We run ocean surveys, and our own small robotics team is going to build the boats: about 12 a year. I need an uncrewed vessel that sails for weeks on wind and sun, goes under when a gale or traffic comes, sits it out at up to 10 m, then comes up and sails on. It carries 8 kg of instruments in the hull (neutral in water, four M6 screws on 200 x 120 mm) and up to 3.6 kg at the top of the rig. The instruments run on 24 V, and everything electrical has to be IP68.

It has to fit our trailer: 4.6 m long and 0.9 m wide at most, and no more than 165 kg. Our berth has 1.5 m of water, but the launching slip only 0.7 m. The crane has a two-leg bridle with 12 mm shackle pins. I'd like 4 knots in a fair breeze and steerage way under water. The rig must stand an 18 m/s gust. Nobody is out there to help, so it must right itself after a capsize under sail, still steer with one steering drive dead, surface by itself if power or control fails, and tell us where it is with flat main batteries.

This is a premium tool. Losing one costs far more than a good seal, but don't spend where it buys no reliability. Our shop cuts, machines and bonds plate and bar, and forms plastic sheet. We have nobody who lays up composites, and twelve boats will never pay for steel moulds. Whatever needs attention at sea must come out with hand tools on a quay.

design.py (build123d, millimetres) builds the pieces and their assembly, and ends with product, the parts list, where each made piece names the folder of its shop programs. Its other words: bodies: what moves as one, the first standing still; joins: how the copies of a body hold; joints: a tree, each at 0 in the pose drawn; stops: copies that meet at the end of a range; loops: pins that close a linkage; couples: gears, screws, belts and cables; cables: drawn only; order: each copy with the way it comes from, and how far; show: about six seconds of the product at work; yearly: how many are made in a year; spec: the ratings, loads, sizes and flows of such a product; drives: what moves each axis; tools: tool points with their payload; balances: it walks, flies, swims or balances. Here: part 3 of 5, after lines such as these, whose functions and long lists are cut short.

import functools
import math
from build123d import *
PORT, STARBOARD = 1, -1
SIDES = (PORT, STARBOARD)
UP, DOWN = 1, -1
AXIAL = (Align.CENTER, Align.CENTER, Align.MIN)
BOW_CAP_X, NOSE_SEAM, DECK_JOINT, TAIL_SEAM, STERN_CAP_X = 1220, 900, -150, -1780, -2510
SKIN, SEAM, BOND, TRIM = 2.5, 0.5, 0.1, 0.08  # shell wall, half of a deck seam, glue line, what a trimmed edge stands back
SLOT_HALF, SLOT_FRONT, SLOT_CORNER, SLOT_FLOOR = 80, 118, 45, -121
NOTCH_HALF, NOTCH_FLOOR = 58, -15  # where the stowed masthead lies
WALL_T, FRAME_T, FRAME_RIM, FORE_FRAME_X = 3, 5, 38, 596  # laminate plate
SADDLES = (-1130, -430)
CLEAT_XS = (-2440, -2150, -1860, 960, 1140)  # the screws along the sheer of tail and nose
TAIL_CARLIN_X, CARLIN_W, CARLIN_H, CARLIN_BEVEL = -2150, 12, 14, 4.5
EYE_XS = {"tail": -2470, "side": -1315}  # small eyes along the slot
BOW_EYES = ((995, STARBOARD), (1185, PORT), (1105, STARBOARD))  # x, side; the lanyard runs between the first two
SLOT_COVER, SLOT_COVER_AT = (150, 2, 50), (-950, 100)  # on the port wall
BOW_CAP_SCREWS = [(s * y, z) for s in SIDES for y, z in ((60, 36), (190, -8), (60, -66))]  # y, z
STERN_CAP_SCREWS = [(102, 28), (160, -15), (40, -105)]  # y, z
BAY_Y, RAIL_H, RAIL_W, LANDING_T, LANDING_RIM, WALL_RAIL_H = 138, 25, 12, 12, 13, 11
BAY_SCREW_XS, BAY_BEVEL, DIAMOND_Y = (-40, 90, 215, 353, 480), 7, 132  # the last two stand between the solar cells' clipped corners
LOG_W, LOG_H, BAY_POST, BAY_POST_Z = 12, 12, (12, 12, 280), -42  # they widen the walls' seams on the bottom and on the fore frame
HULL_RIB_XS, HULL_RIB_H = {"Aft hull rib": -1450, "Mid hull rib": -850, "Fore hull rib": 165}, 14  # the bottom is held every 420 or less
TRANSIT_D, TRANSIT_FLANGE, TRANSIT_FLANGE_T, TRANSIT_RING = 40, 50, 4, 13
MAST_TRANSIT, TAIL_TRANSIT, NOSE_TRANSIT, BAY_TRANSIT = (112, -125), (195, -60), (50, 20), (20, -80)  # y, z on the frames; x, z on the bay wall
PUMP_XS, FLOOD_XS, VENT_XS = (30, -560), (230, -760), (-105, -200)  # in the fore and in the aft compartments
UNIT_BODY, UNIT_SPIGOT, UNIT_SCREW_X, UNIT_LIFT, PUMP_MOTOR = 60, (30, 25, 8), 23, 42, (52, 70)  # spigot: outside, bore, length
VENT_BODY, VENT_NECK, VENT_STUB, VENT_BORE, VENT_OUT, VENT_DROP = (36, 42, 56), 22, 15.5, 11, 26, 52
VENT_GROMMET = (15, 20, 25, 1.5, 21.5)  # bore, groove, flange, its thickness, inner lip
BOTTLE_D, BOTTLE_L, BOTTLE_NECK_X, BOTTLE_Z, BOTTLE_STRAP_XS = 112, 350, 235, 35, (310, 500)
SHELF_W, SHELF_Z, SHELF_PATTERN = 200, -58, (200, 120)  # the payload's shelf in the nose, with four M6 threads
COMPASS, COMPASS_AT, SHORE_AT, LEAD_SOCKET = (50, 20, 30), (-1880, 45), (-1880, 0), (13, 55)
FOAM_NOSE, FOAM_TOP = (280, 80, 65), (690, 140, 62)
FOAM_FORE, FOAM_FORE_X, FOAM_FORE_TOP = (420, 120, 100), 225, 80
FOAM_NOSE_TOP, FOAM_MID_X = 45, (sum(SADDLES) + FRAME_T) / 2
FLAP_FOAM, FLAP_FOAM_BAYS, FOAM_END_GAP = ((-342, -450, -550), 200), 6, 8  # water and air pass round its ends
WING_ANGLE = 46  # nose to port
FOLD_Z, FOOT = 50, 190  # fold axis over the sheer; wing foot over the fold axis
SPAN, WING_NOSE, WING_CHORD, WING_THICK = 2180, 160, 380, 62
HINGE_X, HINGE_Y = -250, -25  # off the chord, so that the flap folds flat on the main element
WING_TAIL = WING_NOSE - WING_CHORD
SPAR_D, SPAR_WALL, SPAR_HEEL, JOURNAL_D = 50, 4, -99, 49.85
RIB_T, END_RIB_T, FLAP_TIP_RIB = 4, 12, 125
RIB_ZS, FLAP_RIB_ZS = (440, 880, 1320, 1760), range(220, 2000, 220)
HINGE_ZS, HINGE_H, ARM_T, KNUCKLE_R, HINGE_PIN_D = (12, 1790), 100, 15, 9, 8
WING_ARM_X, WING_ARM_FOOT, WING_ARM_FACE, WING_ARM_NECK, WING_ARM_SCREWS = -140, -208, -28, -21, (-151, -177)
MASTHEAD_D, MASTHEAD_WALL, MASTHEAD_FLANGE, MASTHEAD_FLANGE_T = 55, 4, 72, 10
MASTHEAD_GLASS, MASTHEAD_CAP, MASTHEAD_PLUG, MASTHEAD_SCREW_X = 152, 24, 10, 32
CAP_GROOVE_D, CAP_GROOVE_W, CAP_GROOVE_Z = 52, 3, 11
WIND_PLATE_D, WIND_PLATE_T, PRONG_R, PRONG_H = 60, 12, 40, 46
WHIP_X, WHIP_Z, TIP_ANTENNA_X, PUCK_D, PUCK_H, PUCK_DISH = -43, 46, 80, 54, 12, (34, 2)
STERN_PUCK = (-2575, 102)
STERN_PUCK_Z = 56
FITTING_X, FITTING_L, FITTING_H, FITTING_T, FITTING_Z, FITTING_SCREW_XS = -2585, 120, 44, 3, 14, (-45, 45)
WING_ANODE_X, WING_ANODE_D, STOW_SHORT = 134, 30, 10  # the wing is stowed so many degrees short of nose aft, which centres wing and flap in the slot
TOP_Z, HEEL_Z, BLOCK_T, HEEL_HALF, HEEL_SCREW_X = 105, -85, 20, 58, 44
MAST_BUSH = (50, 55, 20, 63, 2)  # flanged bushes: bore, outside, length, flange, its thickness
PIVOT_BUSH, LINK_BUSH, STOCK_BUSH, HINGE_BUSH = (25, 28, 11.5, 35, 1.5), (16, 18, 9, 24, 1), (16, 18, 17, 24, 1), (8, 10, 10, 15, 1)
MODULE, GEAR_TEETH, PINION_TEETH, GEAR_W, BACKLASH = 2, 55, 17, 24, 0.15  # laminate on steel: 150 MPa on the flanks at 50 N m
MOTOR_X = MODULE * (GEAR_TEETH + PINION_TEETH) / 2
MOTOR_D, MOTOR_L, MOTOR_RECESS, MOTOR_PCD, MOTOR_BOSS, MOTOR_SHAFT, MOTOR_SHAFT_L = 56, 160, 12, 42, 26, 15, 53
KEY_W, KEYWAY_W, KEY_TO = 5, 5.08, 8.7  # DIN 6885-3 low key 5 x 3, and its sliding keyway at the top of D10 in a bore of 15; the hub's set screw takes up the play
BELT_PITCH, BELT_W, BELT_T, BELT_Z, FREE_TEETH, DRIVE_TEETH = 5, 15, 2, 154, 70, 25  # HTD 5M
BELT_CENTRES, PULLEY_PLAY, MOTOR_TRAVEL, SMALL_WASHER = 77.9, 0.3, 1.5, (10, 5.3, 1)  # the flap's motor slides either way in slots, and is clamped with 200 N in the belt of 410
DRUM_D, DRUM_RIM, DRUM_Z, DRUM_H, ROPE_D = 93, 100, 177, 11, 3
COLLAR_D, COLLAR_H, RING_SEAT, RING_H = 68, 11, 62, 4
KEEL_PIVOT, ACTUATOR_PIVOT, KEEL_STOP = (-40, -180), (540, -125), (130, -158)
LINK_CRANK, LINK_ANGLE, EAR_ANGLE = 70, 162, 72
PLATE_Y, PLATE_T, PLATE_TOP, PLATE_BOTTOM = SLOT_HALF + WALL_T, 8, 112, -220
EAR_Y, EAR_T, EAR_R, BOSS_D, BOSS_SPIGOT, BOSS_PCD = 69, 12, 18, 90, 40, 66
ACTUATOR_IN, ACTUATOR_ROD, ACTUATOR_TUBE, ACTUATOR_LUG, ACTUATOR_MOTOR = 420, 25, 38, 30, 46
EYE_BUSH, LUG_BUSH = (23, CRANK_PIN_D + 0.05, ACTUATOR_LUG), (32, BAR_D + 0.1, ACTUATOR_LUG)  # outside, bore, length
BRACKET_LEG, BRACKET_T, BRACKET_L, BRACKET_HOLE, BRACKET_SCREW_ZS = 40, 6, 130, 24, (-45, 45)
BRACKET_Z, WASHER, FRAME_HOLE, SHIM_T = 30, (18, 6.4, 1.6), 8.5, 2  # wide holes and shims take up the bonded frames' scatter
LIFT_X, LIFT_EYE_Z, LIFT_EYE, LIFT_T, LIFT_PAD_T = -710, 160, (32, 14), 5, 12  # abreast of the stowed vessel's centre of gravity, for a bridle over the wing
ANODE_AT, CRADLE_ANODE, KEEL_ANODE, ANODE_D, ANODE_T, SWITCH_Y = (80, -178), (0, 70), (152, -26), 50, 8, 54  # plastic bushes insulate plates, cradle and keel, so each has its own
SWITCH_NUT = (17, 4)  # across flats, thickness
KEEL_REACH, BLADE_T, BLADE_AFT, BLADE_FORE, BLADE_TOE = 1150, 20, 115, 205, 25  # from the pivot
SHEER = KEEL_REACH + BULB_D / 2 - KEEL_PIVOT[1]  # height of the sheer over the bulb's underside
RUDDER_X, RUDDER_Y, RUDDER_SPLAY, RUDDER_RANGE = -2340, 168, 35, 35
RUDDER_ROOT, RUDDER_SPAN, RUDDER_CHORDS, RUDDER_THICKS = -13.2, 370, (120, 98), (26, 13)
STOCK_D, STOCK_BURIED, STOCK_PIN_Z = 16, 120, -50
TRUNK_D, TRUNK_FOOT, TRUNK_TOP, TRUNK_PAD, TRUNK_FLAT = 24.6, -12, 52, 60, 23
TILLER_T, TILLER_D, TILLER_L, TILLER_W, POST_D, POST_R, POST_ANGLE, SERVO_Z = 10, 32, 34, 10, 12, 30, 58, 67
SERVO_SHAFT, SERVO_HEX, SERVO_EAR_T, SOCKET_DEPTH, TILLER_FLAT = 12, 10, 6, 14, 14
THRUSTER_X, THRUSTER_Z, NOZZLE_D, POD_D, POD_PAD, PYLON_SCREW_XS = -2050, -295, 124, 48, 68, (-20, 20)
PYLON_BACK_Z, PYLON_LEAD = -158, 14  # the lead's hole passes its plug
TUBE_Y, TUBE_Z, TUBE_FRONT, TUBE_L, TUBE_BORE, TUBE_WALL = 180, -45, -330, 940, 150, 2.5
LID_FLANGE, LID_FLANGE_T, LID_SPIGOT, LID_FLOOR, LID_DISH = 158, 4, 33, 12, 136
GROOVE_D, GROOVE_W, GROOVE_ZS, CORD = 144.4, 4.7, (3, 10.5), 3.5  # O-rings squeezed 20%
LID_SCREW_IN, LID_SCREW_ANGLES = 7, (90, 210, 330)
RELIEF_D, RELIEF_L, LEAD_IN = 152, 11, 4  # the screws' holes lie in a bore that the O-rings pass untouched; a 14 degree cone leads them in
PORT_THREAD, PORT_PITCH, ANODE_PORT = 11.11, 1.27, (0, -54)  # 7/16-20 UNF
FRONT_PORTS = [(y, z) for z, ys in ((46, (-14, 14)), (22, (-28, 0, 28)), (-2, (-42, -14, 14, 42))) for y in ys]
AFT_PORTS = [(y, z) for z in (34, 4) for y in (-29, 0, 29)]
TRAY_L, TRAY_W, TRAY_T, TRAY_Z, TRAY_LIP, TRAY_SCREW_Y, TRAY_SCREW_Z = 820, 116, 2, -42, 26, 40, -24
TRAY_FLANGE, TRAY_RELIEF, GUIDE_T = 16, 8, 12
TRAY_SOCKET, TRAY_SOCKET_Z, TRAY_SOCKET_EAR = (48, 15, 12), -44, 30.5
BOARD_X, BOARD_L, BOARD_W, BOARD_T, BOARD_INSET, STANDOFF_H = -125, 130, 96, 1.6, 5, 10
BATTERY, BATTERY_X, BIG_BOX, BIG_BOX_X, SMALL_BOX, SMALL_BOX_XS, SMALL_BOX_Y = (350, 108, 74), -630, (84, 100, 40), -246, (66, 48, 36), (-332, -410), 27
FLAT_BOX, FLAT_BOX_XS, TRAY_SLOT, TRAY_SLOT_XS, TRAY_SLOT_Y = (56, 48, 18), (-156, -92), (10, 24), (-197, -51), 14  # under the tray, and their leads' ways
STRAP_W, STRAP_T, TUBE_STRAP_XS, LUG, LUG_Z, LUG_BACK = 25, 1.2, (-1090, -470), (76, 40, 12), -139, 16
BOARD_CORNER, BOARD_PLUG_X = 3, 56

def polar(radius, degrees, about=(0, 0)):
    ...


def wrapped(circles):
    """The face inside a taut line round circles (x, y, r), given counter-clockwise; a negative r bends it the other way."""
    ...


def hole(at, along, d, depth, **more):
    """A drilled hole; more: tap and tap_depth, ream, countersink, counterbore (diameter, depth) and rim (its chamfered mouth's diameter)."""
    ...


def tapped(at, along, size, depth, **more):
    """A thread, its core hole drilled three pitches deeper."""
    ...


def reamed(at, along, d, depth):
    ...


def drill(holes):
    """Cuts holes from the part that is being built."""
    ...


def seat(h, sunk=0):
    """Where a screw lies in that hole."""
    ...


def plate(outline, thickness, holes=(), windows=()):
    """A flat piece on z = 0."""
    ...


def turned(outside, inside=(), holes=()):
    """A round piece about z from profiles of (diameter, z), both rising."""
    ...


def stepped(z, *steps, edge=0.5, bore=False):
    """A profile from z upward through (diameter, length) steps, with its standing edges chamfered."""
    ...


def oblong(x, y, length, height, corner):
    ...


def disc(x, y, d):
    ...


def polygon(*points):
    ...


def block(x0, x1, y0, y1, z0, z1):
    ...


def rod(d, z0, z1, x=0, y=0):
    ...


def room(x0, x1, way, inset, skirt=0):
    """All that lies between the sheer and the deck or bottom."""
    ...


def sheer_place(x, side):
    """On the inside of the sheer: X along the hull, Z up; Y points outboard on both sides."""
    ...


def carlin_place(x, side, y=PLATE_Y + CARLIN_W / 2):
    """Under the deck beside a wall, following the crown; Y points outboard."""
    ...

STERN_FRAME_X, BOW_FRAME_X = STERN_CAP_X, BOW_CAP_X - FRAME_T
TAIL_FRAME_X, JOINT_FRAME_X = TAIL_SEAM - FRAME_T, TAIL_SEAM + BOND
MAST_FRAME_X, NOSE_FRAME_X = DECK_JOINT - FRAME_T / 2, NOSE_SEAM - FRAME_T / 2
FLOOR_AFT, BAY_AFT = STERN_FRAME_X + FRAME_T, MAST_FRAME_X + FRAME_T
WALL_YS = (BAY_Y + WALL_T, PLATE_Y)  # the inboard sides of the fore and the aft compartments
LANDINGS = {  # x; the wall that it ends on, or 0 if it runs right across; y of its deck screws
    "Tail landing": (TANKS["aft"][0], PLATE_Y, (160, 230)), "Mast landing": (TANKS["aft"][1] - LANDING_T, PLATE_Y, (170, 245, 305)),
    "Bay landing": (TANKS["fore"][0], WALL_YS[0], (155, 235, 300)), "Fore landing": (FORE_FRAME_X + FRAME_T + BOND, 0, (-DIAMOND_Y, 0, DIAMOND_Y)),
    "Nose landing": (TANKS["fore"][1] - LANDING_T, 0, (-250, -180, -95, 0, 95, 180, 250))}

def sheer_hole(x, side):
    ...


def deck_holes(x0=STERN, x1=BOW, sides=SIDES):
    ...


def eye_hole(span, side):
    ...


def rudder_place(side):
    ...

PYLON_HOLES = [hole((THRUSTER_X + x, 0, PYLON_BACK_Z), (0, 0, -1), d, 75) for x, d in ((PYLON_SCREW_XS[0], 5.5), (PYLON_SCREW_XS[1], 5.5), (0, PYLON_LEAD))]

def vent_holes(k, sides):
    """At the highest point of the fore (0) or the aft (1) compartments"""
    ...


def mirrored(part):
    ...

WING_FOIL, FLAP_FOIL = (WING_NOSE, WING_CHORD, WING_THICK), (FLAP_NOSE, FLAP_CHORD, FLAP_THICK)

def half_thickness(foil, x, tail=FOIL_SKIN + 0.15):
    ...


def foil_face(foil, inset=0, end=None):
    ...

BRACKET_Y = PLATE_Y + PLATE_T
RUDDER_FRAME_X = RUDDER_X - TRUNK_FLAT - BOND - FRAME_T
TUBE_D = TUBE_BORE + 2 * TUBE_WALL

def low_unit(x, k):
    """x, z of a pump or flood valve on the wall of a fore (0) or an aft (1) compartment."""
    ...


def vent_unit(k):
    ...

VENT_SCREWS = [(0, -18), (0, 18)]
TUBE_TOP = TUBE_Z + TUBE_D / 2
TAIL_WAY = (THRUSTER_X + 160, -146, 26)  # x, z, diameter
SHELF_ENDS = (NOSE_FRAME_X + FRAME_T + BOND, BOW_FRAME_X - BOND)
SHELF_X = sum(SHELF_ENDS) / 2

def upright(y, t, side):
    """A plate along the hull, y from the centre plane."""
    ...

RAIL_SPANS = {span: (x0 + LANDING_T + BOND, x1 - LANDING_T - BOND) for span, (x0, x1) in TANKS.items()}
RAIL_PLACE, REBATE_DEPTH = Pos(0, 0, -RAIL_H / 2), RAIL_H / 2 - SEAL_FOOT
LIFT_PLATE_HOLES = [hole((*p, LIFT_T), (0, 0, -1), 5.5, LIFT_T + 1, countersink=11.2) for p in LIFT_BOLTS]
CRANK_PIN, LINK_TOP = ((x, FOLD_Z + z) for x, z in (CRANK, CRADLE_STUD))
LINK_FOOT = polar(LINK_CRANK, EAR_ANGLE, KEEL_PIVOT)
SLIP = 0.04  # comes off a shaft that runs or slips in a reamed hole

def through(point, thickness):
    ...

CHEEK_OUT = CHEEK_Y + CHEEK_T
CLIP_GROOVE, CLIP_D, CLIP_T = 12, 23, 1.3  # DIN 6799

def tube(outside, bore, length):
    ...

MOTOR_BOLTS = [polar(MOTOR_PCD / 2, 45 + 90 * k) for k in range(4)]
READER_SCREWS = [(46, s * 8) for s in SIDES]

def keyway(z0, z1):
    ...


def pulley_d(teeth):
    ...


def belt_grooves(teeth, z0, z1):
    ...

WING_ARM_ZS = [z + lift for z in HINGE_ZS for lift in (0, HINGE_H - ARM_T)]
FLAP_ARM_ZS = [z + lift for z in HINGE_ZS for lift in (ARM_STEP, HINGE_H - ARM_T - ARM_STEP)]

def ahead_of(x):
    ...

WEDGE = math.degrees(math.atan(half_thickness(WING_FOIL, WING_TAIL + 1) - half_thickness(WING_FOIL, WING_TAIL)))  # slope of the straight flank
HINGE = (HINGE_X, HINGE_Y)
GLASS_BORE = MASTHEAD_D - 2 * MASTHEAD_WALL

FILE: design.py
MASTHEAD_BASE = stepped(-8, (SPAR_D - 2 * SPAR_WALL - 0.3, 8), (MASTHEAD_FLANGE, MASTHEAD_FLANGE_T), (GLASS_BORE - 2 * BOND, MASTHEAD_PLUG))
MASTHEAD_BASE_BORE = stepped(-8, (12, 8 + MASTHEAD_FLANGE_T + MASTHEAD_PLUG), bore=True)  # potted round the cable
MASTHEAD_BASE_HOLES = [hole(*through((s * MASTHEAD_SCREW_X, 0), MASTHEAD_FLANGE_T), 4.5, MASTHEAD_FLANGE_T + 1) for s in (1, -1)]
MASTHEAD_TOP = stepped(-MASTHEAD_PLUG, (GLASS_BORE - 2 * BOND, MASTHEAD_PLUG), (MASTHEAD_D, CAP_GROOVE_Z), (CAP_GROOVE_D, CAP_GROOVE_W),
                       (MASTHEAD_D, MASTHEAD_CAP - CAP_GROOVE_Z - CAP_GROOVE_W))
MASTHEAD_TOP_HOLE = tapped((0, 0, MASTHEAD_CAP), (0, 0, -1), 12, MASTHEAD_CAP + MASTHEAD_PLUG + 4)


def make_masthead_base():
    return turned(MASTHEAD_BASE, MASTHEAD_BASE_BORE, MASTHEAD_BASE_HOLES)


def make_masthead_glass():
    return tube(MASTHEAD_D, GLASS_BORE, MASTHEAD_GLASS)


def make_masthead_cap():
    return turned(MASTHEAD_TOP, holes=[MASTHEAD_TOP_HOLE])


# ======== Rudders and thruster pylon

STOCK_PIN = hole((0, 15, STOCK_PIN_Z), (0, -1, 0), 5.4, 30)
TILLER_Z = TRUNK_TOP + STOCK_BUSH[4] + 0.1
STOCK = stepped(RUDDER_ROOT - STOCK_BURIED, (STOCK_D - SLIP, SERVO_Z - 2 - RUDDER_ROOT + STOCK_BURIED))
STOCK_SOCKET = hole((0, 0, SERVO_Z - 2), (0, 0, -1), SERVO_HEX + 0.1, SOCKET_DEPTH + 3)  # broached to a hexagon, which carries the torque
TILLER_BOLT_Z = TILLER_Z + TILLER_T / 2
STOCK_HOLES = [hole((0, STOCK_D / 2, STOCK_PIN_Z), (0, -1, 0), 4.8, STOCK_D + 3, ream=5), hole((-STOCK_D / 2, 0, TILLER_BOLT_Z), (1, 0, 0), 4.1, STOCK_D + 1)]
TILLER_SCREW = hole((-TILLER_FLAT, 0, TILLER_T / 2), (1, 0, 0), 4.1, TILLER_FLAT)  # through tiller, stock and servo shaft
TILLER_HOLES = [TILLER_SCREW, tapped((0, 0, TILLER_T / 2), (1, 0, 0), 4, 18), reamed(*through((0, 0), TILLER_T), STOCK_D, TILLER_T)]
POSTS = [polar(POST_R, s * POST_ANGLE) for s in SIDES]
TRUNK_BORE = reamed((0, 0, TRUNK_TOP), (0, 0, -1), STOCK_BUSH[1], TRUNK_TOP - TRUNK_FOOT)


def make_rudder_blade():
    (root, tip), (thick, thin) = RUDDER_CHORDS, RUDDER_THICKS
    rows = [(0, root, thick), (RUDDER_SPAN - 24, tip, thin), (RUDDER_SPAN - 8, tip - 8, thin - 2), (RUDDER_SPAN, tip - 26, thin - 6)]
    with BuildPart() as blade:
        loft([Pos(0, 0, RUDDER_ROOT - down) * foil_face((chord / 2 - root / 4, chord, t)) for down, chord, t in rows], ruled=True)
        add(rod(STOCK_D + 0.3, RUDDER_ROOT - STOCK_BURIED - 0.5, 0), mode=Mode.SUBTRACT)
        drill([STOCK_PIN])
    return blade.part


def hexagon(across_flats):
    """With a flat toward X."""
    return [polar(across_flats / math.sqrt(3), 30 + 60 * k) for k in range(6)]


SOCKET_HEX = hexagon(SERVO_HEX + 0.06)


def make_rudder_stock():
    with BuildPart() as stock:
        add(turned(STOCK, holes=[STOCK_SOCKET, *STOCK_HOLES]))
        extrude(Pos(0, 0, STOCK[-1][1]) * polygon(*SOCKET_HEX), SOCKET_DEPTH, dir=(0, 0, -1), mode=Mode.SUBTRACT)
    return stock.part


def make_tiller(holes=TILLER_HOLES):
    with BuildSketch() as tiller:
        Circle(TILLER_D / 2)
        add(oblong(TILLER_L / 2, 0, TILLER_L, TILLER_W, 2))
        add(ahead_of(-TILLER_FLAT - 50), mode=Mode.SUBTRACT)
    return plate(tiller.sketch, TILLER_T, holes)


@functools.cache
def make_port_trunk():
    """Bonded to hull and rudder frame; carries both bushes, and the servo on two posts that are also the tiller's stops"""
    inside = rudder_place(PORT).inverse() * room(RUDDER_X - 80, RUDDER_X + 80, DOWN, SKIN + BOND)
    with BuildPart() as trunk:
        add([rod(TRUNK_PAD, -20, 20), block(-TRUNK_FLAT, 0, -24, 24, 0, TRUNK_TOP - 4)])
        split(bisect_by=Plane.YZ.offset(-TRUNK_FLAT))
        add(inside, mode=Mode.INTERSECT)
        add([rod(TRUNK_D, TRUNK_FOOT, TRUNK_TOP), rod(TRUNK_D + 12, 15, TRUNK_TOP)])
        with BuildSketch(Plane.XY.offset(TRUNK_TOP - 8)):
            add(wrapped([(0, 0, TRUNK_D / 2 + 7), (*POSTS[1], POST_D / 2 + 1), (*POSTS[0], POST_D / 2 + 1)]))
        extrude(amount=8, dir=(0, 0, 1))
        add([rod(POST_D, TRUNK_TOP, SERVO_Z, *p) for p in POSTS])
        drill([TRUNK_BORE, *(hole((*p, SERVO_Z), (0, 0, -1), 3.8, 16) for p in POSTS)])
    return trunk.part


def make_starboard_trunk():
    return mirrored(make_port_trunk())

def make_thruster_pylon():
    with BuildPart() as pylon:
        with BuildSketch(Plane.XY.offset(THRUSTER_Z + POD_PAD)):
            add(foil_face((THRUSTER_X + 38, 100, 24)))
        extrude(amount=70, dir=(0, 0, 1))
        add(room(THRUSTER_X - 90, THRUSTER_X + 90, DOWN, -0.05), mode=Mode.SUBTRACT)
        drill(PYLON_HOLES)
    return pylon.part


def make_pylon_pad():
    """Spans the slot, so that a knock on the thruster goes into its walls."""
    with BuildPart() as pad:
        extrude(Pos(0, 0, PYLON_BACK_Z) * oblong(THRUSTER_X, 0, 80, 2 * (SLOT_HALF - BOND), 6), 40, dir=(0, 0, -1))
        add(room(THRUSTER_X - 90, THRUSTER_X + 90, DOWN, SKIN + 0.05), mode=Mode.INTERSECT)
        drill(PYLON_HOLES)
    return pad.part


# ======== Pressure hulls

TUBE_HOLES = [hole((x, *polar(TUBE_D / 2, a)), (0, *polar(-1, a)), 4.5, TUBE_WALL + 1) for x in (-LID_SCREW_IN, LID_SCREW_IN - TUBE_L) for a in LID_SCREW_ANGLES]
LID_D, LID_SEAT = TUBE_BORE - 0.15, RELIEF_D - 0.2
LID = stepped(0, (LID_D, GROOVE_ZS[0]), (GROOVE_D, GROOVE_W), (LID_D, GROOVE_ZS[1] - GROOVE_ZS[0] - GROOVE_W), (GROOVE_D, GROOVE_W),
              (LID_D, LID_SPIGOT - RELIEF_L - GROOVE_ZS[1] - GROOVE_W + 0.5), (LID_SEAT, RELIEF_L - 0.5), (LID_FLANGE, LID_FLANGE_T), edge=0.3)
LID_TOP = LID_SPIGOT + LID_FLANGE_T
LID_INSIDE = [(0, 0), (0, LID_FLOOR), (LID_DISH, LID_FLOOR), (LID_DISH, LID_TOP - 1), (LID_DISH + 2, LID_TOP)]
TRAY_SCREWS = [(s * TRAY_SCREW_Y, TRAY_SCREW_Z) for s in SIDES]


def lid_holes(ports):
    return [*(tapped(*through(p, LID_FLOOR), PORT_THREAD, LID_FLOOR + 3, pitch=PORT_PITCH) for p in (*ports, ANODE_PORT)),
            *(tapped((*polar(LID_SEAT / 2, a), LID_SPIGOT - LID_SCREW_IN), (*polar(-1, a), 0), 4, 10) for a in LID_SCREW_ANGLES)]


FRONT_LID_HOLES, AFT_LID_HOLES = lid_holes(FRONT_PORTS) + [tapped((*p, 0), (0, 0, 1), 4, 7) for p in TRAY_SCREWS], lid_holes(AFT_PORTS)
TUBE_MOUTH = [(RELIEF_D + 0.6, 0), (RELIEF_D, 0.5), (RELIEF_D, RELIEF_L), (TUBE_BORE, RELIEF_L + LEAD_IN)]  # diameter, depth
TUBE_INSIDE = [*((d / 2, depth - TUBE_L) for d, depth in TUBE_MOUTH), *((d / 2, -depth) for d, depth in TUBE_MOUTH[::-1])]  # radius, x


def make_pressure_tube():
    with BuildPart() as hull:
        with BuildSketch():
            Polygon((-TUBE_L, TUBE_D / 2), *((x, r) for r, x in TUBE_INSIDE), (0, TUBE_D / 2), align=None)
        revolve(axis=Axis.X)
        drill(TUBE_HOLES)
    return hull.part


def make_end_cap():
    """The front one, which carries the tray."""
    return turned(LID, LID_INSIDE, FRONT_LID_HOLES)


def make_aft_end_cap():
    return turned(LID, LID_INSIDE, AFT_LID_HOLES)


def box_screws(sizes):
    """Under a module on the tray."""
    return [(s * (sizes[0] / 2 - 12), y) for s in (1, -1) for y in ((-30, 30) if sizes is BATTERY else (0,))]


TRAY_TOP = TRAY_Z + TRAY_T
SMALL_BOXES = [(x, s * SMALL_BOX_Y) for x in SMALL_BOX_XS for s in SIDES]
TRAY_LOADS = [(BATTERY, (BATTERY_X, 0)), (BIG_BOX, (BIG_BOX_X, 0)), *((SMALL_BOX, p) for p in SMALL_BOXES)]
MODULE_SCREWS = [(at[0] + x, at[1] + y) for sizes, at in TRAY_LOADS for x, y in box_screws(sizes)]
FLAT_BOX_SCREWS = [(at + x, y) for at in FLAT_BOX_XS for x, y in box_screws(FLAT_BOX)]
TRAY_SLOTS = [oblong(x, TRAY_SLOT_Y, *TRAY_SLOT, 4) for x in TRAY_SLOT_XS]
BOARD_HOLES = [(i * (BOARD_L / 2 - BOARD_INSET), j * (BOARD_W / 2 - BOARD_INSET)) for i in (1, -1) for j in SIDES]
STANDOFF_HOLES = [hole(*through((BOARD_X + x, y), TRAY_TOP), 4.2, TRAY_T + 1) for x, y in BOARD_HOLES]


def make_tray():
    """-X aft from the front end cap's inner face, Z from the tube's axis."""
    with BuildPart() as tray:
        for plane, across, along, tall in ((Plane.XZ, TRAY_L, TRAY_W, TRAY_LIP), (Plane.YZ, TRAY_W, TRAY_L, TRAY_FLANGE)):  # end lips, then side flanges
            with BuildSketch(Plane((-TRAY_L / 2, 0, TRAY_Z), x_dir=plane.x_dir, z_dir=plane.z_dir)):
                add(oblong(0, 50, across, 100, 2 * TRAY_T))
                add(oblong(0, 50, across - 2 * TRAY_T, 100 - 2 * TRAY_T, TRAY_T), mode=Mode.SUBTRACT)
                Rectangle(2 * across, 2 * tall, mode=Mode.INTERSECT)
            extrude(amount=along / 2 - TRAY_RELIEF, both=True)
        drill([hole(*through(p, TRAY_TOP), 4.5, TRAY_T + 1) for p in MODULE_SCREWS + FLAT_BOX_SCREWS] + STANDOFF_HOLES)
        extrude([Pos(0, 0, TRAY_Z) * s for s in TRAY_SLOTS], TRAY_T, dir=(0, 0, 1), mode=Mode.SUBTRACT)
        drill([hole((0, *p), (-1, 0, 0), 4.5, TRAY_L + 1) for p in TRAY_SCREWS])
    return tray.part


SOCKET_SCREWS = [(s * TRAY_SOCKET_EAR, TRAY_SOCKET_Z) for s in SIDES]
GUIDE_HOLES = [tapped(*through(p, GUIDE_T), 4, GUIDE_T + 2) for p in TRAY_SCREWS + SOCKET_SCREWS]


def make_tray_guide(holes=GUIDE_HOLES):
    return plate(disc(0, 0, TUBE_BORE - 0.6), GUIDE_T, holes, [oblong(0, 22, 96, 64, 24)])


def make_drive_board():
    return plate(oblong(0, 0, BOARD_L, BOARD_W, BOARD_CORNER), BOARD_T, windows=[disc(*p, 3.2) for p in BOARD_HOLES])


# ======== Standard parts

HEX_KEY = {3: 2.5, 4: 3, 5: 4, 6: 5, 8: 6, 10: 8, 12: 10}


def headed(d, length, head, key):
    """A screw from its head's profile, which begins on the shank."""
    with BuildPart() as screw:
        add(turned([(0.8 * d, -length), (d, 0.1 * d - length), *head]))
        with BuildSketch(Plane.XY.offset(head[-1][1])):
            RegularPolygon(key / 2, 6, major_radius=False)
        extrude(amount=-0.4 * d, mode=Mode.SUBTRACT)
    return screw.part


def cap_screw(d, length):
    head = {3: 5.5, 4: 7, 5: 8.5, 6: 10, 8: 13, 10: 16, 12: 18}[d]
    return headed(d, length, [(d, 0), (head, 0), (head, 0.9 * d), (head - 0.2 * d, d)], HEX_KEY[d])


def button_screw(d, length):
    head = {3: 5.7, 4: 7.6, 5: 9.5, 6: 10.5, 8: 14}[d]
    return headed(d, length, [(d, 0), (head, 0), (head, 0.08 * d), (0.9 * head, 0.22 * d), (0.7 * head, 0.43 * d), (0.8 * d, 0.55 * d)], 0.62 * d)


def countersunk_screw(d, length):
    return headed(d, length, [(d, -0.62 * d), (2.24 * d, 0)], 0.62 * d)


def set_screw(d, length):
    return headed(d, length, [(d, 0)], d / 2)


def tapping_screw(length, d=4.8):
    return turned([(1, -length), (d, 3.8 - length), (d, 0), (9.1, 0), (9.1, 2), (6.1, 4)])


def bush(sizes):
    """The flange seats on z = 0; the bore has its running play."""
    bore, outside, length, flange, t = sizes
    bore += 0.05
    return turned([(outside - 0.6, t - length), (outside, t - length + 0.8), (outside, 0), (flange, 0), (flange, t)], [(bore, t - length), (bore, t)])


def make_link_clip():
    mouth = 0.42 * CLIP_GROOVE
    return plate(disc(0, 0, CLIP_D), CLIP_T, windows=[disc(0, 0, CLIP_GROOVE), polygon((0, -mouth), (CLIP_D, -mouth), (CLIP_D, mouth), (0, mouth))])


def make_anode(d=ANODE_D):
    return plate(disc(0, 0, d), ANODE_T, [hole(*through((0, 0), ANODE_T), 6.6, ANODE_T + 1, countersink=13.5)])


def make_o_ring():
    return Solid.make_torus((144 + CORD) / 2, CORD / 2)


def make_grommet():
    """z = 0 is the outside of the spar."""
    return turned([(8, -6.2), (9, -4.8), (8, -4.8), (8, 0), (11, 0), (11, 1.4)], [(4, -6.2), (4, 1.4)])


def make_vent_grommet():
    """z = 0 is the outside of the deck; it grips the vent valve's stub, and slides off it with the hatch."""
    bore, groove, flange, t, lip = VENT_GROMMET
    outside = [(groove - t, -SKIN - t), (lip, -SKIN), (groove, -SKIN), (groove, 0), (flange, 0), (flange - t, t)]
    return turned(outside, [(bore, -SKIN - t), (bore, t)])


def make_deck_eye():
    with BuildPart() as eye:
        add(turned([(4, -14), (5, -13.5), (5, 0), (12, 0), (12, 2), (4, 5)]))
        with Locations(Location((0, 0, 13), (90, 0, 0))):
            Torus(9, 2.5)
    return eye.part


# ======== Bought units, by their outsides

def unit(*solids, less=(), holes=()):
    with BuildPart() as body:
        add(list(solids))
        if less:
            add(list(less), mode=Mode.SUBTRACT)
        if holes:
            drill(holes)
    return body.part


def lying(d, x0, x1, y=0, z=0):
    return Solid.make_cylinder(d / 2, x1 - x0, Plane((x0, y, z), z_dir=(1, 0, 0)))


def across(d, half, x=0, z=0):
    return Solid.make_cylinder(d / 2, 2 * half, Plane((x, -half, z), z_dir=(0, 1, 0)))


def make_actuator_housing():
    """The rear eye is the origin; the rod points to +X and the motor lies at +Z."""
    gearbox = extrude(Plane.YZ.offset(26) * wrapped([(0, 0, 26), (0, ACTUATOR_MOTOR, 26)]), 41, dir=(1, 0, 0))
    end = ACTUATOR_IN - 28
    return unit(gearbox, across(LUG_BUSH[0] + 16, ACTUATOR_LUG / 2), block(0, 27, -ACTUATOR_LUG / 2, ACTUATOR_LUG / 2, -14, 14), lying(ACTUATOR_TUBE, 60, end),
                lying(ACTUATOR_TUBE + 3, end - 14, end), lying(46, 60, 175, z=ACTUATOR_MOTOR), lying(14, 170, 190, z=ACTUATOR_MOTOR),
                less=[across(LUG_BUSH[0], 30), lying(ACTUATOR_ROD + 0.3, 66, end + 1)])


def make_actuator_rod():
    """From its eye, which is the origin, back into the tube."""
    return unit(lying(ACTUATOR_ROD, 70 - ACTUATOR_IN, -10), across(EYE_BUSH[0] + 13, ACTUATOR_LUG / 2), less=[across(EYE_BUSH[0], 20)])


MOTOR_THREADS = [tapped((*p, 0), (0, 0, -1), 5, 10) for p in MOTOR_BOLTS]


def make_gear_motor():
    case = turned([(MOTOR_D - 6, -MOTOR_L), (MOTOR_D - 2, 2 - MOTOR_L), (MOTOR_D - 2, -70), (MOTOR_D, -69), (MOTOR_D, -0.5), (MOTOR_D - 1, 0), (MOTOR_BOSS, 0), (MOTOR_BOSS, 6)])
    return unit(case, rod(14, -MOTOR_L - 14, -MOTOR_L), lying(12, 0, 14, z=-MOTOR_L - 7), less=[rod(MOTOR_SHAFT + 0.2, -12, 7)], holes=MOTOR_THREADS)


def make_gear_motor_shaft():
    return unit(turned(stepped(-11.5, (MOTOR_SHAFT - SLIP / 2, MOTOR_SHAFT_L + 11.5))), block(3, KEY_TO - 0.1, 0.02 - KEY_W / 2, KEY_W / 2 - 0.02, 12, MOTOR_SHAFT_L - 4))


DRIVE_PULLEY_Z, DRIVE_HUB = BELT_Z - 16, 25
DRIVE_PULLEY_SCREW = tapped((0, DRIVE_HUB / 2, DRIVE_PULLEY_Z + 7), (0, -1, 0), 5, 7)


def make_drive_pulley():
    """Without flanges, so that it slides down into the belt; the free pulley guides the belt."""
    d, low, high = pulley_d(DRIVE_TEETH), BELT_Z - 0.5, BELT_Z + BELT_W + 0.5
    outside = [(DRIVE_HUB, DRIVE_PULLEY_Z), (DRIVE_HUB, low), (d, low), (d, high)]
    return unit(turned(outside), less=[rod(MOTOR_SHAFT, 0, FOOT), keyway(0, FOOT), *belt_grooves(DRIVE_TEETH, low, high)], holes=[DRIVE_PULLEY_SCREW])


def band(circles, thickness, width):
    return plate(wrapped([(x, y, r + thickness) for x, y, r in circles]), width, windows=[wrapped(circles)])


def make_timing_belt():
    return band([(0, 0, pulley_d(FREE_TEETH) / 2 + 0.02), (-BELT_CENTRES, 0, pulley_d(DRIVE_TEETH) / 2 + 0.02)], BELT_T, BELT_W)


def make_cable_loop():
    """X runs from the mast to the flap's hinge. Two cords, one with the tensioner, are knotted into both drums; drawn as one loop"""
    r, reach = DRUM_D / 2 + 0.02, math.hypot(*HINGE)
    turns = [Pos(x, 0, ROPE_D) * tube(2 * (r + ROPE_D), 2 * r, ROPE_D) for x in (0, reach)]
    return unit(band([(0, 0, r), (reach, 0, r)], ROPE_D, ROPE_D), *turns, lying(7, 170, 215, r + ROPE_D / 2, ROPE_D / 2))


def make_encoder_reader():
    return unit(block(COLLAR_D / 2 + 1.5, HEEL_HALF - 2, -13, 13, -14, 0), holes=[hole((*p, -14), (0, 0, 1), 3.4, 15, countersink=6.8) for p in READER_SCREWS])


def make_flap_sensor():
    return unit(rod(2 * KNUCKLE_R, 0, 9, *HINGE), block(HINGE_X, WING_ARM_FOOT, WING_ARM_FACE, WING_ARM_NECK, 0, 9), less=[rod(11, -1, 4, *HINGE)])


def make_end_switch():
    return turned([(10.5, 0), (10.5, 4), (12, 4), (12, 50), (8, 54), (8, 60)])


def make_switch_nut():
    return plate(polygon(*(polar(SWITCH_NUT[0] / math.sqrt(3), 60 * k) for k in range(6))), SWITCH_NUT[1], windows=[disc(0, 0, 12)])


def make_wind_sensor():
    path = [(22, 0, WIND_PLATE_T - 2), (PRONG_R - 8, 0, WIND_PLATE_T + 16), (PRONG_R, 0, WIND_PLATE_T + 30), (PRONG_R - 10, 0, WIND_PLATE_T + PRONG_H - 2)]
    line = Edge.make_spline(path)
    prong = Solid.sweep(Face(Wire.make_circle(4.5, Plane(line @ 0, z_dir=line % 0))), line)
    body = turned([(12, -16), (12, 0), (WIND_PLATE_D - 2, 0), (WIND_PLATE_D, 1), (WIND_PLATE_D, WIND_PLATE_T - 2), (WIND_PLATE_D - 4, WIND_PLATE_T)])
    return unit(body, *(prong.rotate(Axis.Z, 90 * k) for k in range(4)))


def make_camera():
    """Four lenses round a head, on a post with its boards."""
    return unit(rod(44, 0, 4), rod(14, 4, 48), block(-17, 17, -3, 3, 12, 42), block(-14, 14, -14, 14, 48, 80), lying(16, -20, 20, z=64), across(16, 20, z=64))


def make_navigation_light():
    return unit(rod(44, -4, 0), rod(40, -30, -4), less=[rod(10, -31, 1)])


def make_whip_antenna():
    posts = [lying(8, WHIP_X, -20, z=z) for z in (WHIP_Z + 8, WHIP_Z + 62)]
    return unit(rod(13, WHIP_Z, WHIP_Z + 72, WHIP_X), rod(6, WHIP_Z + 72, WHIP_Z + 102, WHIP_X), rod(7, WHIP_Z - 18, WHIP_Z, WHIP_X), *posts, less=[rod(MASTHEAD_D + 2 * BOND, 0, 300)])


def make_flat_antenna():
    with BuildPart() as puck:
        Cylinder(PUCK_D / 2, PUCK_H, align=AXIAL)
        fillet(puck.edges().group_by(Axis.Z)[-1], 5)
        add(rod(PUCK_DISH[0], PUCK_H - PUCK_DISH[1], PUCK_H), mode=Mode.SUBTRACT)
    return puck.part


def make_rudder_servo():
    case = extrude(oblong(33, 0, 110, 38, 8), 34, dir=(0, 0, 1))
    ears = extrude(wrapped([(*p, POST_D / 2) for p in POSTS]), SERVO_EAR_T, dir=(0, 0, 1))
    return unit(case, ears, lying(12, 85, 98, z=17), less=[rod(SERVO_SHAFT + 0.2, -1, 14), *(rod(5.5, -1, 10, *p) for p in POSTS)])


def make_servo_shaft():
    return unit(rod(SERVO_SHAFT, -1, 13.5), extrude(Pos(0, 0, -1) * polygon(*hexagon(SERVO_HEX)), SOCKET_DEPTH, dir=(0, 0, -1)), less=[lying(4.5, -8, 8, z=TILLER_BOLT_Z - SERVO_Z)])


POD_THREADS = [tapped((x, 0, POD_PAD), (0, 0, -1), 5, 13) for x in PYLON_SCREW_XS]


def make_thruster_pod():
    """Its axis is X."""
    about_x = Rot(0, 90, 0)
    pod = about_x * turned([(POD_D - 8, -25), (POD_D, -10), (POD_D, 45), (POD_D - 8, 62), (POD_D - 24, 74), (8, 79)])
    nozzle = about_x * turned([(NOZZLE_D - 8, -72), (NOZZLE_D, -22), (NOZZLE_D, -12)], [(NOZZLE_D - 12, -72), (NOZZLE_D - 13, -30), (NOZZLE_D - 5, -12)])
    vanes = [block(-24, -13, -2, 2, 15, NOZZLE_D / 2 - 2).rotate(Axis.X, 120 * k) for k in (1, 2)]
    pad = extrude(Pos(0, 0, 15) * oblong(4, 0, 64, 18, 8), POD_PAD - 15, dir=(0, 0, 1))
    return unit(pod, nozzle, *vanes, pad, less=[lying(8.2, -26, -5)], holes=POD_THREADS)


def make_propeller():
    hub = Rot(0, 90, 0) * turned([(14, -70), (34, -56), (38, -26), (8, -26), (8, -6)])
    blade = Pos(-44, 0, 0) * Rot(0, 0, 28) * extrude(Plane.YZ * wrapped([(0, 14, 7), (0, 39, 14)]), 1.2, both=True)
    return unit(hub, *(blade.rotate(Axis.X, 120 * k) for k in range(3)))


def box_threads(sizes):
    return [tapped((*p, 0), (0, 0, 1), 4, 8) for p in box_screws(sizes)]


def module_box(sizes):
    with BuildPart() as box:
        Box(*sizes, align=AXIAL)
        fillet(box.edges().filter_by(Axis.Z), 4)
        drill(box_threads(sizes))
    return box.part


PLUG_L = 55


def port_fitting(*body):
    """Screws into a 7/16-20 port, and seals on its face."""
    nut = extrude(RegularPolygon(9.5, 6, major_radius=False), 8)
    return unit(rod(PORT_THREAD, -LID_FLOOR - 2, 0), nut, *body)


def make_connector():
    return port_fitting(turned([(15.5, 8), (15.5, 16), (19, 16), (19, 38), (15, 40), (9, PLUG_L)]))


def make_coax_connector():
    return port_fitting(turned([(12, 8), (12, 16), (15, 16), (15, 36), (11, 40), (7, PLUG_L)]))


def make_tray_socket():
    """On the tray guide's aft face, where a hand reaches it with the aft cap drawn."""
    wide, high, deep = TRAY_SOCKET
    ears = plate(oblong(0, TRAY_SOCKET_Z, 2 * TRAY_SOCKET_EAR + 10, 10, 4), 2, windows=[disc(*p, 4.5) for p in SOCKET_SCREWS])
    return unit(ears, extrude(oblong(0, TRAY_SOCKET_Z, wide, high, 3), deep, dir=(0, 0, 1)))


def make_tray_plug():
    wide, high, deep = TRAY_SOCKET
    return plate(oblong(0, TRAY_SOCKET_Z, wide, high, 3), deep)


def make_lead_socket():
    """In line, along X; its saddle is bonded to a wall at Y = 0."""
    d, length = LEAD_SOCKET
    return unit(lying(d, -length / 2, length / 2, y=d / 2 + 2), block(-10, 10, 0, d / 2, -d / 2 - 2, d / 2 + 2))


# What passes each bulkhead: the cables' and air tubes' diameters, and the wall's thickness
TRANSITS = {"Port mast transit": ((8, 4, 7, 5, 8, 6, 6, 6), FRAME_T), "Starboard mast transit": ((6, 4, 7, 4, 8, 4, 6, 6, 5), FRAME_T),
            "Port bay transit": ((7, 4, 6, 6), WALL_T), "Starboard bay transit": ((7, 4, 6), WALL_T), "Nose transit": ((6,), FRAME_T),
            "Port tail transit": ((6, 4, 6, 4), FRAME_T), "Starboard tail transit": ((6, 7), FRAME_T)}


def transit_way(k):
    return polar(TRANSIT_RING if k < 8 else 0, 45 * k)


def transit(name):
    """Split, so that it closes round leads that have their plugs; its flange lies on z = 0, inside the compartment."""
    cables, wall = TRANSITS[name]
    body = turned([(TRANSIT_D, -wall), (TRANSIT_D, 0), (TRANSIT_FLANGE, 0), (TRANSIT_FLANGE, TRANSIT_FLANGE_T)])
    return unit(body, less=[rod(d, -wall - 1, TRANSIT_FLANGE_T + 1, *transit_way(k)) for k, d in enumerate(cables)])


# Pumps and valves are screwed to a wall at Y = 0 and bedded in sealant; +Y points into the compartment
UNIT_THREADS = [tapped((s * UNIT_SCREW_X, 0, 0), (0, 1, 0), 5, 12) for s in (1, -1)]
VENT_THREADS = [tapped((x, 0, z), (0, 1, 0), 5, 12) for x, z in VENT_SCREWS]
UNIT_GLAND, VENT_GLAND = (0, UNIT_BODY / 2, UNIT_BODY / 2 + 8), (0, VENT_BODY[1] / 2, -VENT_BODY[2] / 2 - 8)


def pipe(d, y0, y1, z=0):
    return Solid.make_cylinder(d / 2, y1 - y0, Plane((0, y0, z), z_dir=(0, 1, 0)))


def low_body():
    half = UNIT_BODY / 2
    return [block(-half, half, 0, UNIT_BODY, -half, half), pipe(UNIT_SPIGOT[0], -UNIT_SPIGOT[2], 0), rod(10, half, UNIT_GLAND[2], y=half)]


def make_ballast_pump():
    """Draws through the strainer in its foot, and delivers through the wall."""
    half, (d, length) = UNIT_BODY / 2, PUMP_MOTOR
    return unit(*low_body(), lying(d, half, half + length, y=half), rod(40, 4 - UNIT_LIFT, -half, y=half),
                less=[pipe(UNIT_SPIGOT[1], -UNIT_SPIGOT[2], 12), rod(32, -UNIT_LIFT, -half, y=half)], holes=UNIT_THREADS)


def make_flood_valve():
    """Drawn open"""
    return unit(*low_body(), less=[pipe(UNIT_SPIGOT[1], -UNIT_SPIGOT[2], UNIT_BODY)], holes=UNIT_THREADS)


def make_vent_valve():
    """Its stub ends flush in the deck's grommet, and it draws from just under it. Drawn open"""
    wide, deep, high = VENT_BODY
    inlet, top = VENT_DROP - 12, VENT_DROP + VENT_GROMMET[3]
    return unit(block(-wide / 2, wide / 2, 0, deep, -high / 2, high / 2), rod(VENT_NECK, high / 2, VENT_DROP - 7, y=VENT_OUT), rod(VENT_STUB, high / 2, top, y=VENT_OUT),
                rod(10, VENT_GLAND[2], -high / 2, y=VENT_GLAND[1]), less=[rod(VENT_BORE, inlet - 6, top, y=VENT_OUT), lying(9, -20, 20, VENT_OUT, inlet)], holes=VENT_THREADS)


NECK_THREAD = tapped((0, 0, 0), (1, 0, 0), 18, 20, pitch=1.5)
REGULATOR_L, REGULATOR_W = 56, 36
OUTLET_THREAD = tapped((-REGULATOR_L / 2, -REGULATOR_W / 2, 0), (0, 1, 0), 10, 10, pitch=1)
BLOW_BARBS = [(x, z) for x in (-8, 8) for z in (-8, 8)]


def make_air_bottle():
    """From its neck, along X."""
    r = BOTTLE_D / 2
    return unit(lying(30, 0, 24), Pos(r + 12, 0, 0) * Solid.make_sphere(r - 0.2), lying(BOTTLE_D, r + 12, BOTTLE_L - r), Pos(BOTTLE_L - r, 0, 0) * Solid.make_sphere(r - 0.2), holes=[NECK_THREAD])


def make_regulator():
    """Its hand wheel stays open in service; a hose leads from its filling port to the nipple in the mast's notch."""
    half = REGULATOR_W / 2
    return unit(block(-REGULATOR_L, 0, -half, half, -half, half), lying(18, 0, 16), lying(26, -REGULATOR_L - 16, -REGULATOR_L, z=-4), lying(7, -REGULATOR_L - 14, -REGULATOR_L, 13, 13),
                holes=[OUTLET_THREAD])


FILL_OUTLET = (18, 12, 0)


def make_filling_nipple():
    """Its stud screws into a side plate at Y = 0; the nipple points up."""
    return unit(block(-10, 10, 0, 22, -10, 10), pipe(6, -PLATE_T, 0), rod(8, 10, 30, y=14), lying(10, 10, *FILL_OUTLET))


def make_blow_valve():
    """Screws into the regulator along -Z; a barb for each compartment."""
    return unit(rod(10, -8, 0), block(-15, 15, -15, 15, 0, 44), *(rod(4, 44, 54, *p) for p in BLOW_BARBS), lying(8, 15, 22, z=22))


def strap(round_it, buckle_x, buckle_y):
    """Round its load; X is across, Y up."""
    return unit(band(round_it, STRAP_T, STRAP_W), block(buckle_x + math.copysign(0.6, buckle_x), buckle_x + math.copysign(6, buckle_x), buckle_y - 16, buckle_y + 16, -3, STRAP_W + 3))


BOTTLE_Y = PLATE_Y - BOTTLE_D / 2


def make_bottle_strap():
    """Through two slots in the port side plate."""
    r = BOTTLE_D / 2 + 0.05
    return strap([(BRACKET_Y, BOTTLE_Z + s * (r - 0.05), 0.05) for s in (DOWN, UP)] + [(BOTTLE_Y, BOTTLE_Z, r)], BOTTLE_Y - r, BOTTLE_Z)


def make_tube_strap():
    """Round the lug, the pressure hull and the foam on it."""
    hull, low, high = (TUBE_Y, TUBE_Z, TUBE_D / 2 + 0.02), LUG_Z - LUG[2] / 2, TUBE_TOP + FOAM_TOP[2]
    (lug_out, lug_in), (foam_out, foam_in) = ([(TUBE_Y + s * wide / 2, z, 0.05) for s in (1, -1)] for wide, z in ((LUG[1], low), (FOAM_TOP[1], high)))
    return strap([lug_out, hull, foam_out, foam_in, hull, lug_in], TUBE_Y + hull[2], TUBE_Z)


# ======== Where every copy lies; port comes before starboard

FLIP = Rot(180, 0, 0)
ATHWART = Plane.YZ.location
SHIP = Pos(0, 0, SHEER) * Rot(0, 0, -90)  # the bow points to -Y
CRADLE = SHIP * Pos(0, 0, FOLD_Z)
MAST = CRADLE * Rot(0, 0, WING_ANGLE)
WING = MAST * Pos(0, 0, FOOT)
TIP = WING * Pos(0, 0, SPAN)
KEEL = SHIP * Pos(KEEL_PIVOT[0], 0, KEEL_PIVOT[1])
BULB = KEEL * Pos(0, 0, -KEEL_REACH)
THRUSTER = SHIP * Pos(THRUSTER_X, 0, THRUSTER_Z)
RUDDERS = [SHIP * rudder_place(s) for s in SIDES]
TUBES = [SHIP * Pos(TUBE_FRONT, s * TUBE_Y, TUBE_Z) for s in SIDES]
TRAYS = [t * Pos(-LID_SPIGOT, 0, 0) for t in TUBES]
LIDS = [t * end * ATHWART for t in TUBES for end in (Pos(-LID_SPIGOT, 0, 0), Pos(LID_SPIGOT - TUBE_L, 0, 0) * Rot(0, 0, 180))]
LID_PORTS = [[lid * Pos(*p, LID_FLOOR) for p in ports] for lid, ports in zip(LIDS, 2 * (FRONT_PORTS, AFT_PORTS))]  # port front, port aft, starboard front, starboard aft
PUSH = Vector(CRANK_PIN[0] - ACTUATOR_PIVOT[0], 0, CRANK_PIN[1] - ACTUATOR_PIVOT[1]).normalized()
ACTUATOR = SHIP * Plane((ACTUATOR_PIVOT[0], 0, ACTUATOR_PIVOT[1]), x_dir=PUSH, z_dir=(PUSH.Z, 0, -PUSH.X)).location
MOTOR_Z = TOP_Z + MOTOR_RECESS
PINION = CRADLE * Pos(MOTOR_X, 0, 0) * Rot(0, 0, 180 + (180 - WING_ANGLE * GEAR_TEETH) / PINION_TEETH)
DRIVE_PULLEY = CRADLE * Pos(-BELT_CENTRES, 0, 0)
CRADLE_TOP, CRADLE_HEEL = CRADLE * Pos(0, 0, TOP_Z), CRADLE * Pos(0, 0, HEEL_Z)
COLLAR_PLACE = MAST * Pos(0, 0, HEEL_Z - MAST_BUSH[4] - 0.3 - COLLAR_H)
FLAP_PULLEY_PLACE = MAST * Pos(*HINGE, DRUM_Z)
BOTTLE = SHIP * Pos(BOTTLE_NECK_X, BOTTLE_Y, BOTTLE_Z)
BLOW_VALVE = BOTTLE * seat(OUTLET_THREAD)


def athwart(x, side=PORT, t=FRAME_T):
    return SHIP * (Pos(x, 0, 0) if side == PORT else Pos(x + t, 0, 0) * Rot(0, 0, 180)) * ATHWART


def on_wall(point, y, side):
    """At (x, z) on a wall's face, with Y pointing outboard; inboard if y is negative."""
    return SHIP * Pos(point[0], side * abs(y), point[1]) * Rot(0, 0, 0 if side * y > 0 else 180)


def outward(point, y, side, angle=0):
    """At (x, z) in the side view, y from the centre plane, with Z pointing outboard."""
    return SHIP * Pos(point[0], side * y, point[1]) * Plane.XZ.location * Rot(0, 0, angle) * (FLIP if side == PORT else Pos())


def aimed(at, along):
    return seat(hole(at, along, 0, 0))


def both(points, y):
    return [outward(p, y, s) for s in SIDES for p in points]


ANODES = [*(p * FLIP for p in both([ANODE_AT], PLATE_Y)), outward((CRADLE_ANODE[0], FOLD_Z + CRADLE_ANODE[1]), CHEEK_OUT, PORT),
          outward([a + b for a, b in zip(KEEL_PIVOT, KEEL_ANODE)], BLADE_T / 2, PORT)]
BOSSES = [outward(KEEL_PIVOT, 0, s, EAR_ANGLE) for s in SIDES]
STUDS = [p for s in SIDES for p in (outward(LINK_TOP, CHEEK_OUT, s), outward(LINK_FOOT, EAR_Y, s) * FLIP)]
LINK_SLOPE = math.degrees(math.atan2(LINK_FOOT[1] - LINK_TOP[1], LINK_FOOT[0] - LINK_TOP[0]))
BRACKETS = [SHIP * Pos(x, s * BRACKET_Y, BRACKET_Z) * turn for x, s, turn in (
    (BAY_AFT, PORT, Pos()), (BAY_AFT, STARBOARD, FLIP), (FORE_FRAME_X - SHIM_T, PORT, Rot(0, 180, 0)), (FORE_FRAME_X - SHIM_T, STARBOARD, Rot(0, 0, 180)))]
FRAME_SEATS = [b * aimed((-FRAME_T - shim, BRACKET_HOLE, z), (1, 0, 0)) for b, shim in zip(BRACKETS, (0, 0, SHIM_T, SHIM_T)) for z in BRACKET_SCREW_ZS]
LIFTS = [outward((LIFT_X, 0), SLOT_HALF, s) * Rot(0, 180, 0) * Rot(0, 0, 180 * (s == PORT)) for s in SIDES]  # Y up, Z into the slot
WING_ARMS, FLAP_ARMS = ([WING * Pos(0, 0, z) for z in zs] for zs in (WING_ARM_ZS, FLAP_ARM_ZS))
FLANK = Plane((WING_TAIL, -half_thickness(WING_FOIL, WING_TAIL), 0), x_dir=polar(1, -WEDGE), z_dir=polar(1, -90 - WEDGE)).location
PUMPS, FLOOD_VALVES = ([on_wall(low_unit(xs[k], k), WALL_YS[k], s) for s in SIDES for k in (0, 1)] for xs in (PUMP_XS, FLOOD_XS))  # fore, then aft
VENT_VALVES = [on_wall(vent_unit(k), WALL_YS[k], s) for s in SIDES for k in (0, 1)]
GUIDES = [t * Pos(-TRAY_L - GUIDE_T, 0, 0) * ATHWART for t in TRAYS]

TRAY_SOCKETS = [g * Rot(0, 180, 0) for g in GUIDES]
COAX_PORTS = [(1, 4), (2, 0), (2, 1), (2, 3)]  # lid, port
POWER_PORTS = [(3, 2)]  # the thruster's three phases
PLAIN_PORTS = [(lid, k) for lid, count in enumerate((9, 5, 9, 3)) for k in range(count) if (lid, k) not in COAX_PORTS + POWER_PORTS]
NAMED_SIDES = {"Port": PORT, "Starboard": STARBOARD}
SMALL_BOX_PLACES = [t * Pos(*p, TRAY_TOP) for t in TRAYS for p in SMALL_BOXES]
BOARDS = [t * Pos(BOARD_X, 0, TRAY_Z + STANDOFF_H) for t in TRAYS]
FLAT_BOXES = [t * Pos(x, 0, TRAY_Z) * FLIP for x in FLAT_BOX_XS for t in TRAYS]
TENSION_SEATS = [CRADLE_TOP * Pos(x - BELT_CENTRES, y, BLOCK_T) for x, y in MOTOR_BOLTS]
WING_ANODE = WING * Pos(WING_ANODE_X, 0, 0) * FLIP
FOAM_BAYS = [WING * Pos(0, 0, z + RIB_T + FOAM_END_GAP) for z in RIB_ZS]

AT = {
    **dict.fromkeys(["Mid hull", "Tail hull", "Fore hull", "Port tail deck", "Starboard tail deck", "Port side deck", "Starboard side deck", "Foredeck", "Nose deck",
                     "Bow cap", "Port stern cap", "Starboard stern cap", "Port fore panel", "Starboard fore panel", "Port mast panel", "Starboard mast panel",
                     "Port aft panel", "Starboard aft panel", "Thruster pylon", "Pylon pad", "Fore butt strap", "Aft butt strap",
                     "Port deck seal", "Starboard deck seal", "Foredeck seal"], [SHIP]),
    "Vent grommet": [SHIP * seat(h, 0.03) for s in SIDES for k in (0, 1) for h in vent_holes(k, (s,))],
    "Stern frame": [athwart(STERN_FRAME_X)], "Fore frame": [athwart(FORE_FRAME_X)], "Nose frame": [athwart(NOSE_FRAME_X)], "Bow frame": [athwart(BOW_FRAME_X)],
    **{name: [athwart(x, s) for s in SIDES] for name, x in (
        ("Rudder frame", RUDDER_FRAME_X), ("Tail frame", TAIL_FRAME_X), ("Joint frame", JOINT_FRAME_X), ("Aft saddle", SADDLES[0]), ("Fore saddle", SADDLES[1]), ("Mast frame", MAST_FRAME_X),
        *HULL_RIB_XS.items())},
    **dict.fromkeys(["Slot wall", "Tail wall"], [SHIP * upright(SLOT_HALF, WALL_T, s) for s in SIDES]),
    "Slot floor": [SHIP * Pos(0, 0, SLOT_FLOOR - WALL_T)],
    "Bay wall": [SHIP * upright(BAY_Y, WALL_T, s) for s in SIDES], "Centre wall": [SHIP * upright(-WALL_T / 2, WALL_T, PORT)],
    "Bay rail": [SHIP * upright(WALL_YS[0] + BOND, CARLIN_W, s) for s in SIDES],
    **{name: [SHIP * upright(y - BOND - LOG_W, LOG_W, s) for s in SIDES] for name, y in (("Slot log", SLOT_HALF), ("Bay log", BAY_Y))},
    "Bay post": [on_wall((FORE_FRAME_X - BOND - BAY_POST[0] / 2, BAY_POST_Z), WALL_YS[0] + BOND + BAY_POST[1] / 2, s) for s in SIDES],
    "Bay cleat": [SHIP * carlin_place(x, s, DIAMOND_Y) for s in SIDES for x in BAY_SCREW_XS],
    **{f"{n} {span} rail": [SHIP * RAIL_PLACE] for n in NAMED_SIDES for span in RAIL_SPANS},
    **{f"{n} carlin": [SHIP * upright(PLATE_Y + BOND, CARLIN_W, s)] for n, s in NAMED_SIDES.items()},
    **{name: [athwart(x, s, LANDING_T) for s in (SIDES if wall else (PORT,))] for name, (x, wall, _) in LANDINGS.items()},
    **{f"{n} mast transit": [SHIP * aimed((MAST_FRAME_X, s * MAST_TRANSIT[0], MAST_TRANSIT[1]), (1, 0, 0))] for n, s in NAMED_SIDES.items()},
    **{f"{n} tail transit": [SHIP * aimed((JOINT_FRAME_X + FRAME_T, s * TAIL_TRANSIT[0], TAIL_TRANSIT[1]), (-1, 0, 0))] for n, s in NAMED_SIDES.items()},
    **{f"{n} bay transit": [outward(BAY_TRANSIT, WALL_YS[0], s)] for n, s in NAMED_SIDES.items()},
    "Nose transit": [SHIP * aimed((NOSE_FRAME_X, *NOSE_TRANSIT), (1, 0, 0))],
    "Payload shelf": [SHIP * Pos(0, 0, SHELF_Z)],
    "Lead socket": [SHIP * Pos(SHELF_X - 50, 80, SHELF_Z + FRAME_T) * Rot(90, 0, 0), on_wall(SHORE_AT, PLATE_Y, PORT)],  # payload, shore
    "Thruster socket": [on_wall((THRUSTER_X + 85, TAIL_WAY[1]), -SLOT_HALF, STARBOARD)],
    "Compass": [on_wall(COMPASS_AT, PLATE_Y + COMPASS[1] / 2, PORT)],
    "Strap lug": [SHIP * Pos(x + back * LUG_BACK, s * TUBE_Y, LUG_Z) for s in SIDES for x, back in zip(TUBE_STRAP_XS, (-1, 1))],
    "Lifting plate": LIFTS, "Lifting pad": [p * Pos(0, 0, -WALL_T - LIFT_PAD_T) for p in LIFTS], "Lifting screw": [p * seat(h) for p in LIFTS for h in LIFT_PLATE_HOLES],
    "Sheer cleat": [SHIP * sheer_place(x, s) for s in SIDES for x in CLEAT_XS] + [SHIP * sheer_place(*eye) for eye in BOW_EYES],
    "Carlin cleat": [SHIP * carlin_place(x, s) for s in SIDES for x in (TAIL_CARLIN_X, EYE_XS["tail"])],
    "Deck eye": [SHIP * seat(eye_hole(span, s)) for s in SIDES for span in EYE_XS] + [SHIP * seat(sheer_hole(*eye)) for eye in BOW_EYES],
    "Slot cover": [on_wall(SLOT_COVER_AT, SLOT_HALF - SLOT_COVER[1] / 2 - BOND, PORT)],
    "Deck screw": [SHIP * seat(h) for h in deck_holes()],
    "Rivet nut": [SHIP * Pos(BOW_CAP_X, *p) * ATHWART for p in BOW_CAP_SCREWS], "Bow screw": [SHIP * aimed((BOW_FRAME_X, *p), (1, 0, 0)) for p in BOW_CAP_SCREWS],
    "Stern screw": [SHIP * aimed((FLOOR_AFT, s * y, z), (-1, 0, 0)) for s in SIDES for y, z in STERN_CAP_SCREWS],
    "Stern fitting": [SHIP * Pos(FITTING_X, 0, FITTING_Z) * upright(NOTCH_HALF - FITTING_T, FITTING_T, PORT)],
    "Fitting screw": [SHIP * aimed((FITTING_X + x, NOTCH_HALF - FITTING_T, FITTING_Z), (0, 1, 0)) for x in FITTING_SCREW_XS],
    "Flat antenna": [TIP * Pos(TIP_ANTENNA_X, 0, 0), SHIP * Pos(*STERN_PUCK, STERN_PUCK_Z)],
    "Top foam": [SHIP * Pos(FOAM_MID_X, s * TUBE_Y, TUBE_TOP + FOAM_TOP[2] / 2) for s in SIDES],
    **{name: [SHIP * Pos(x, s * (y + BOND + sizes[1] / 2), top - sizes[2] / 2) for s in SIDES] for name, sizes, x, y, top in (
        ("Fore foam", FOAM_FORE, FOAM_FORE_X, WALL_YS[0], FOAM_FORE_TOP), ("Nose foam", FOAM_NOSE, SHELF_ENDS[0] + FOAM_NOSE[0] / 2, SHELF_W / 2, FOAM_NOSE_TOP))},

    "Side plate": [SHIP * upright(PLATE_Y, PLATE_T, s) for s in SIDES],
    "Frame bracket": BRACKETS,
    "Bracket screw": [b * aimed((BRACKET_HOLE, BRACKET_T, z), (0, -1, 0)) for b in BRACKETS for z in BRACKET_SCREW_ZS],
    "Frame screw": [p * Pos(0, 0, WASHER[2]) for p in FRAME_SEATS], "Washer": FRAME_SEATS,
    "Bracket shim": [b * Pos(-SHIM_T, 0, 0) * ATHWART for b in BRACKETS[2:]],
    "Trunnion": both([(0, FOLD_Z)], 0),
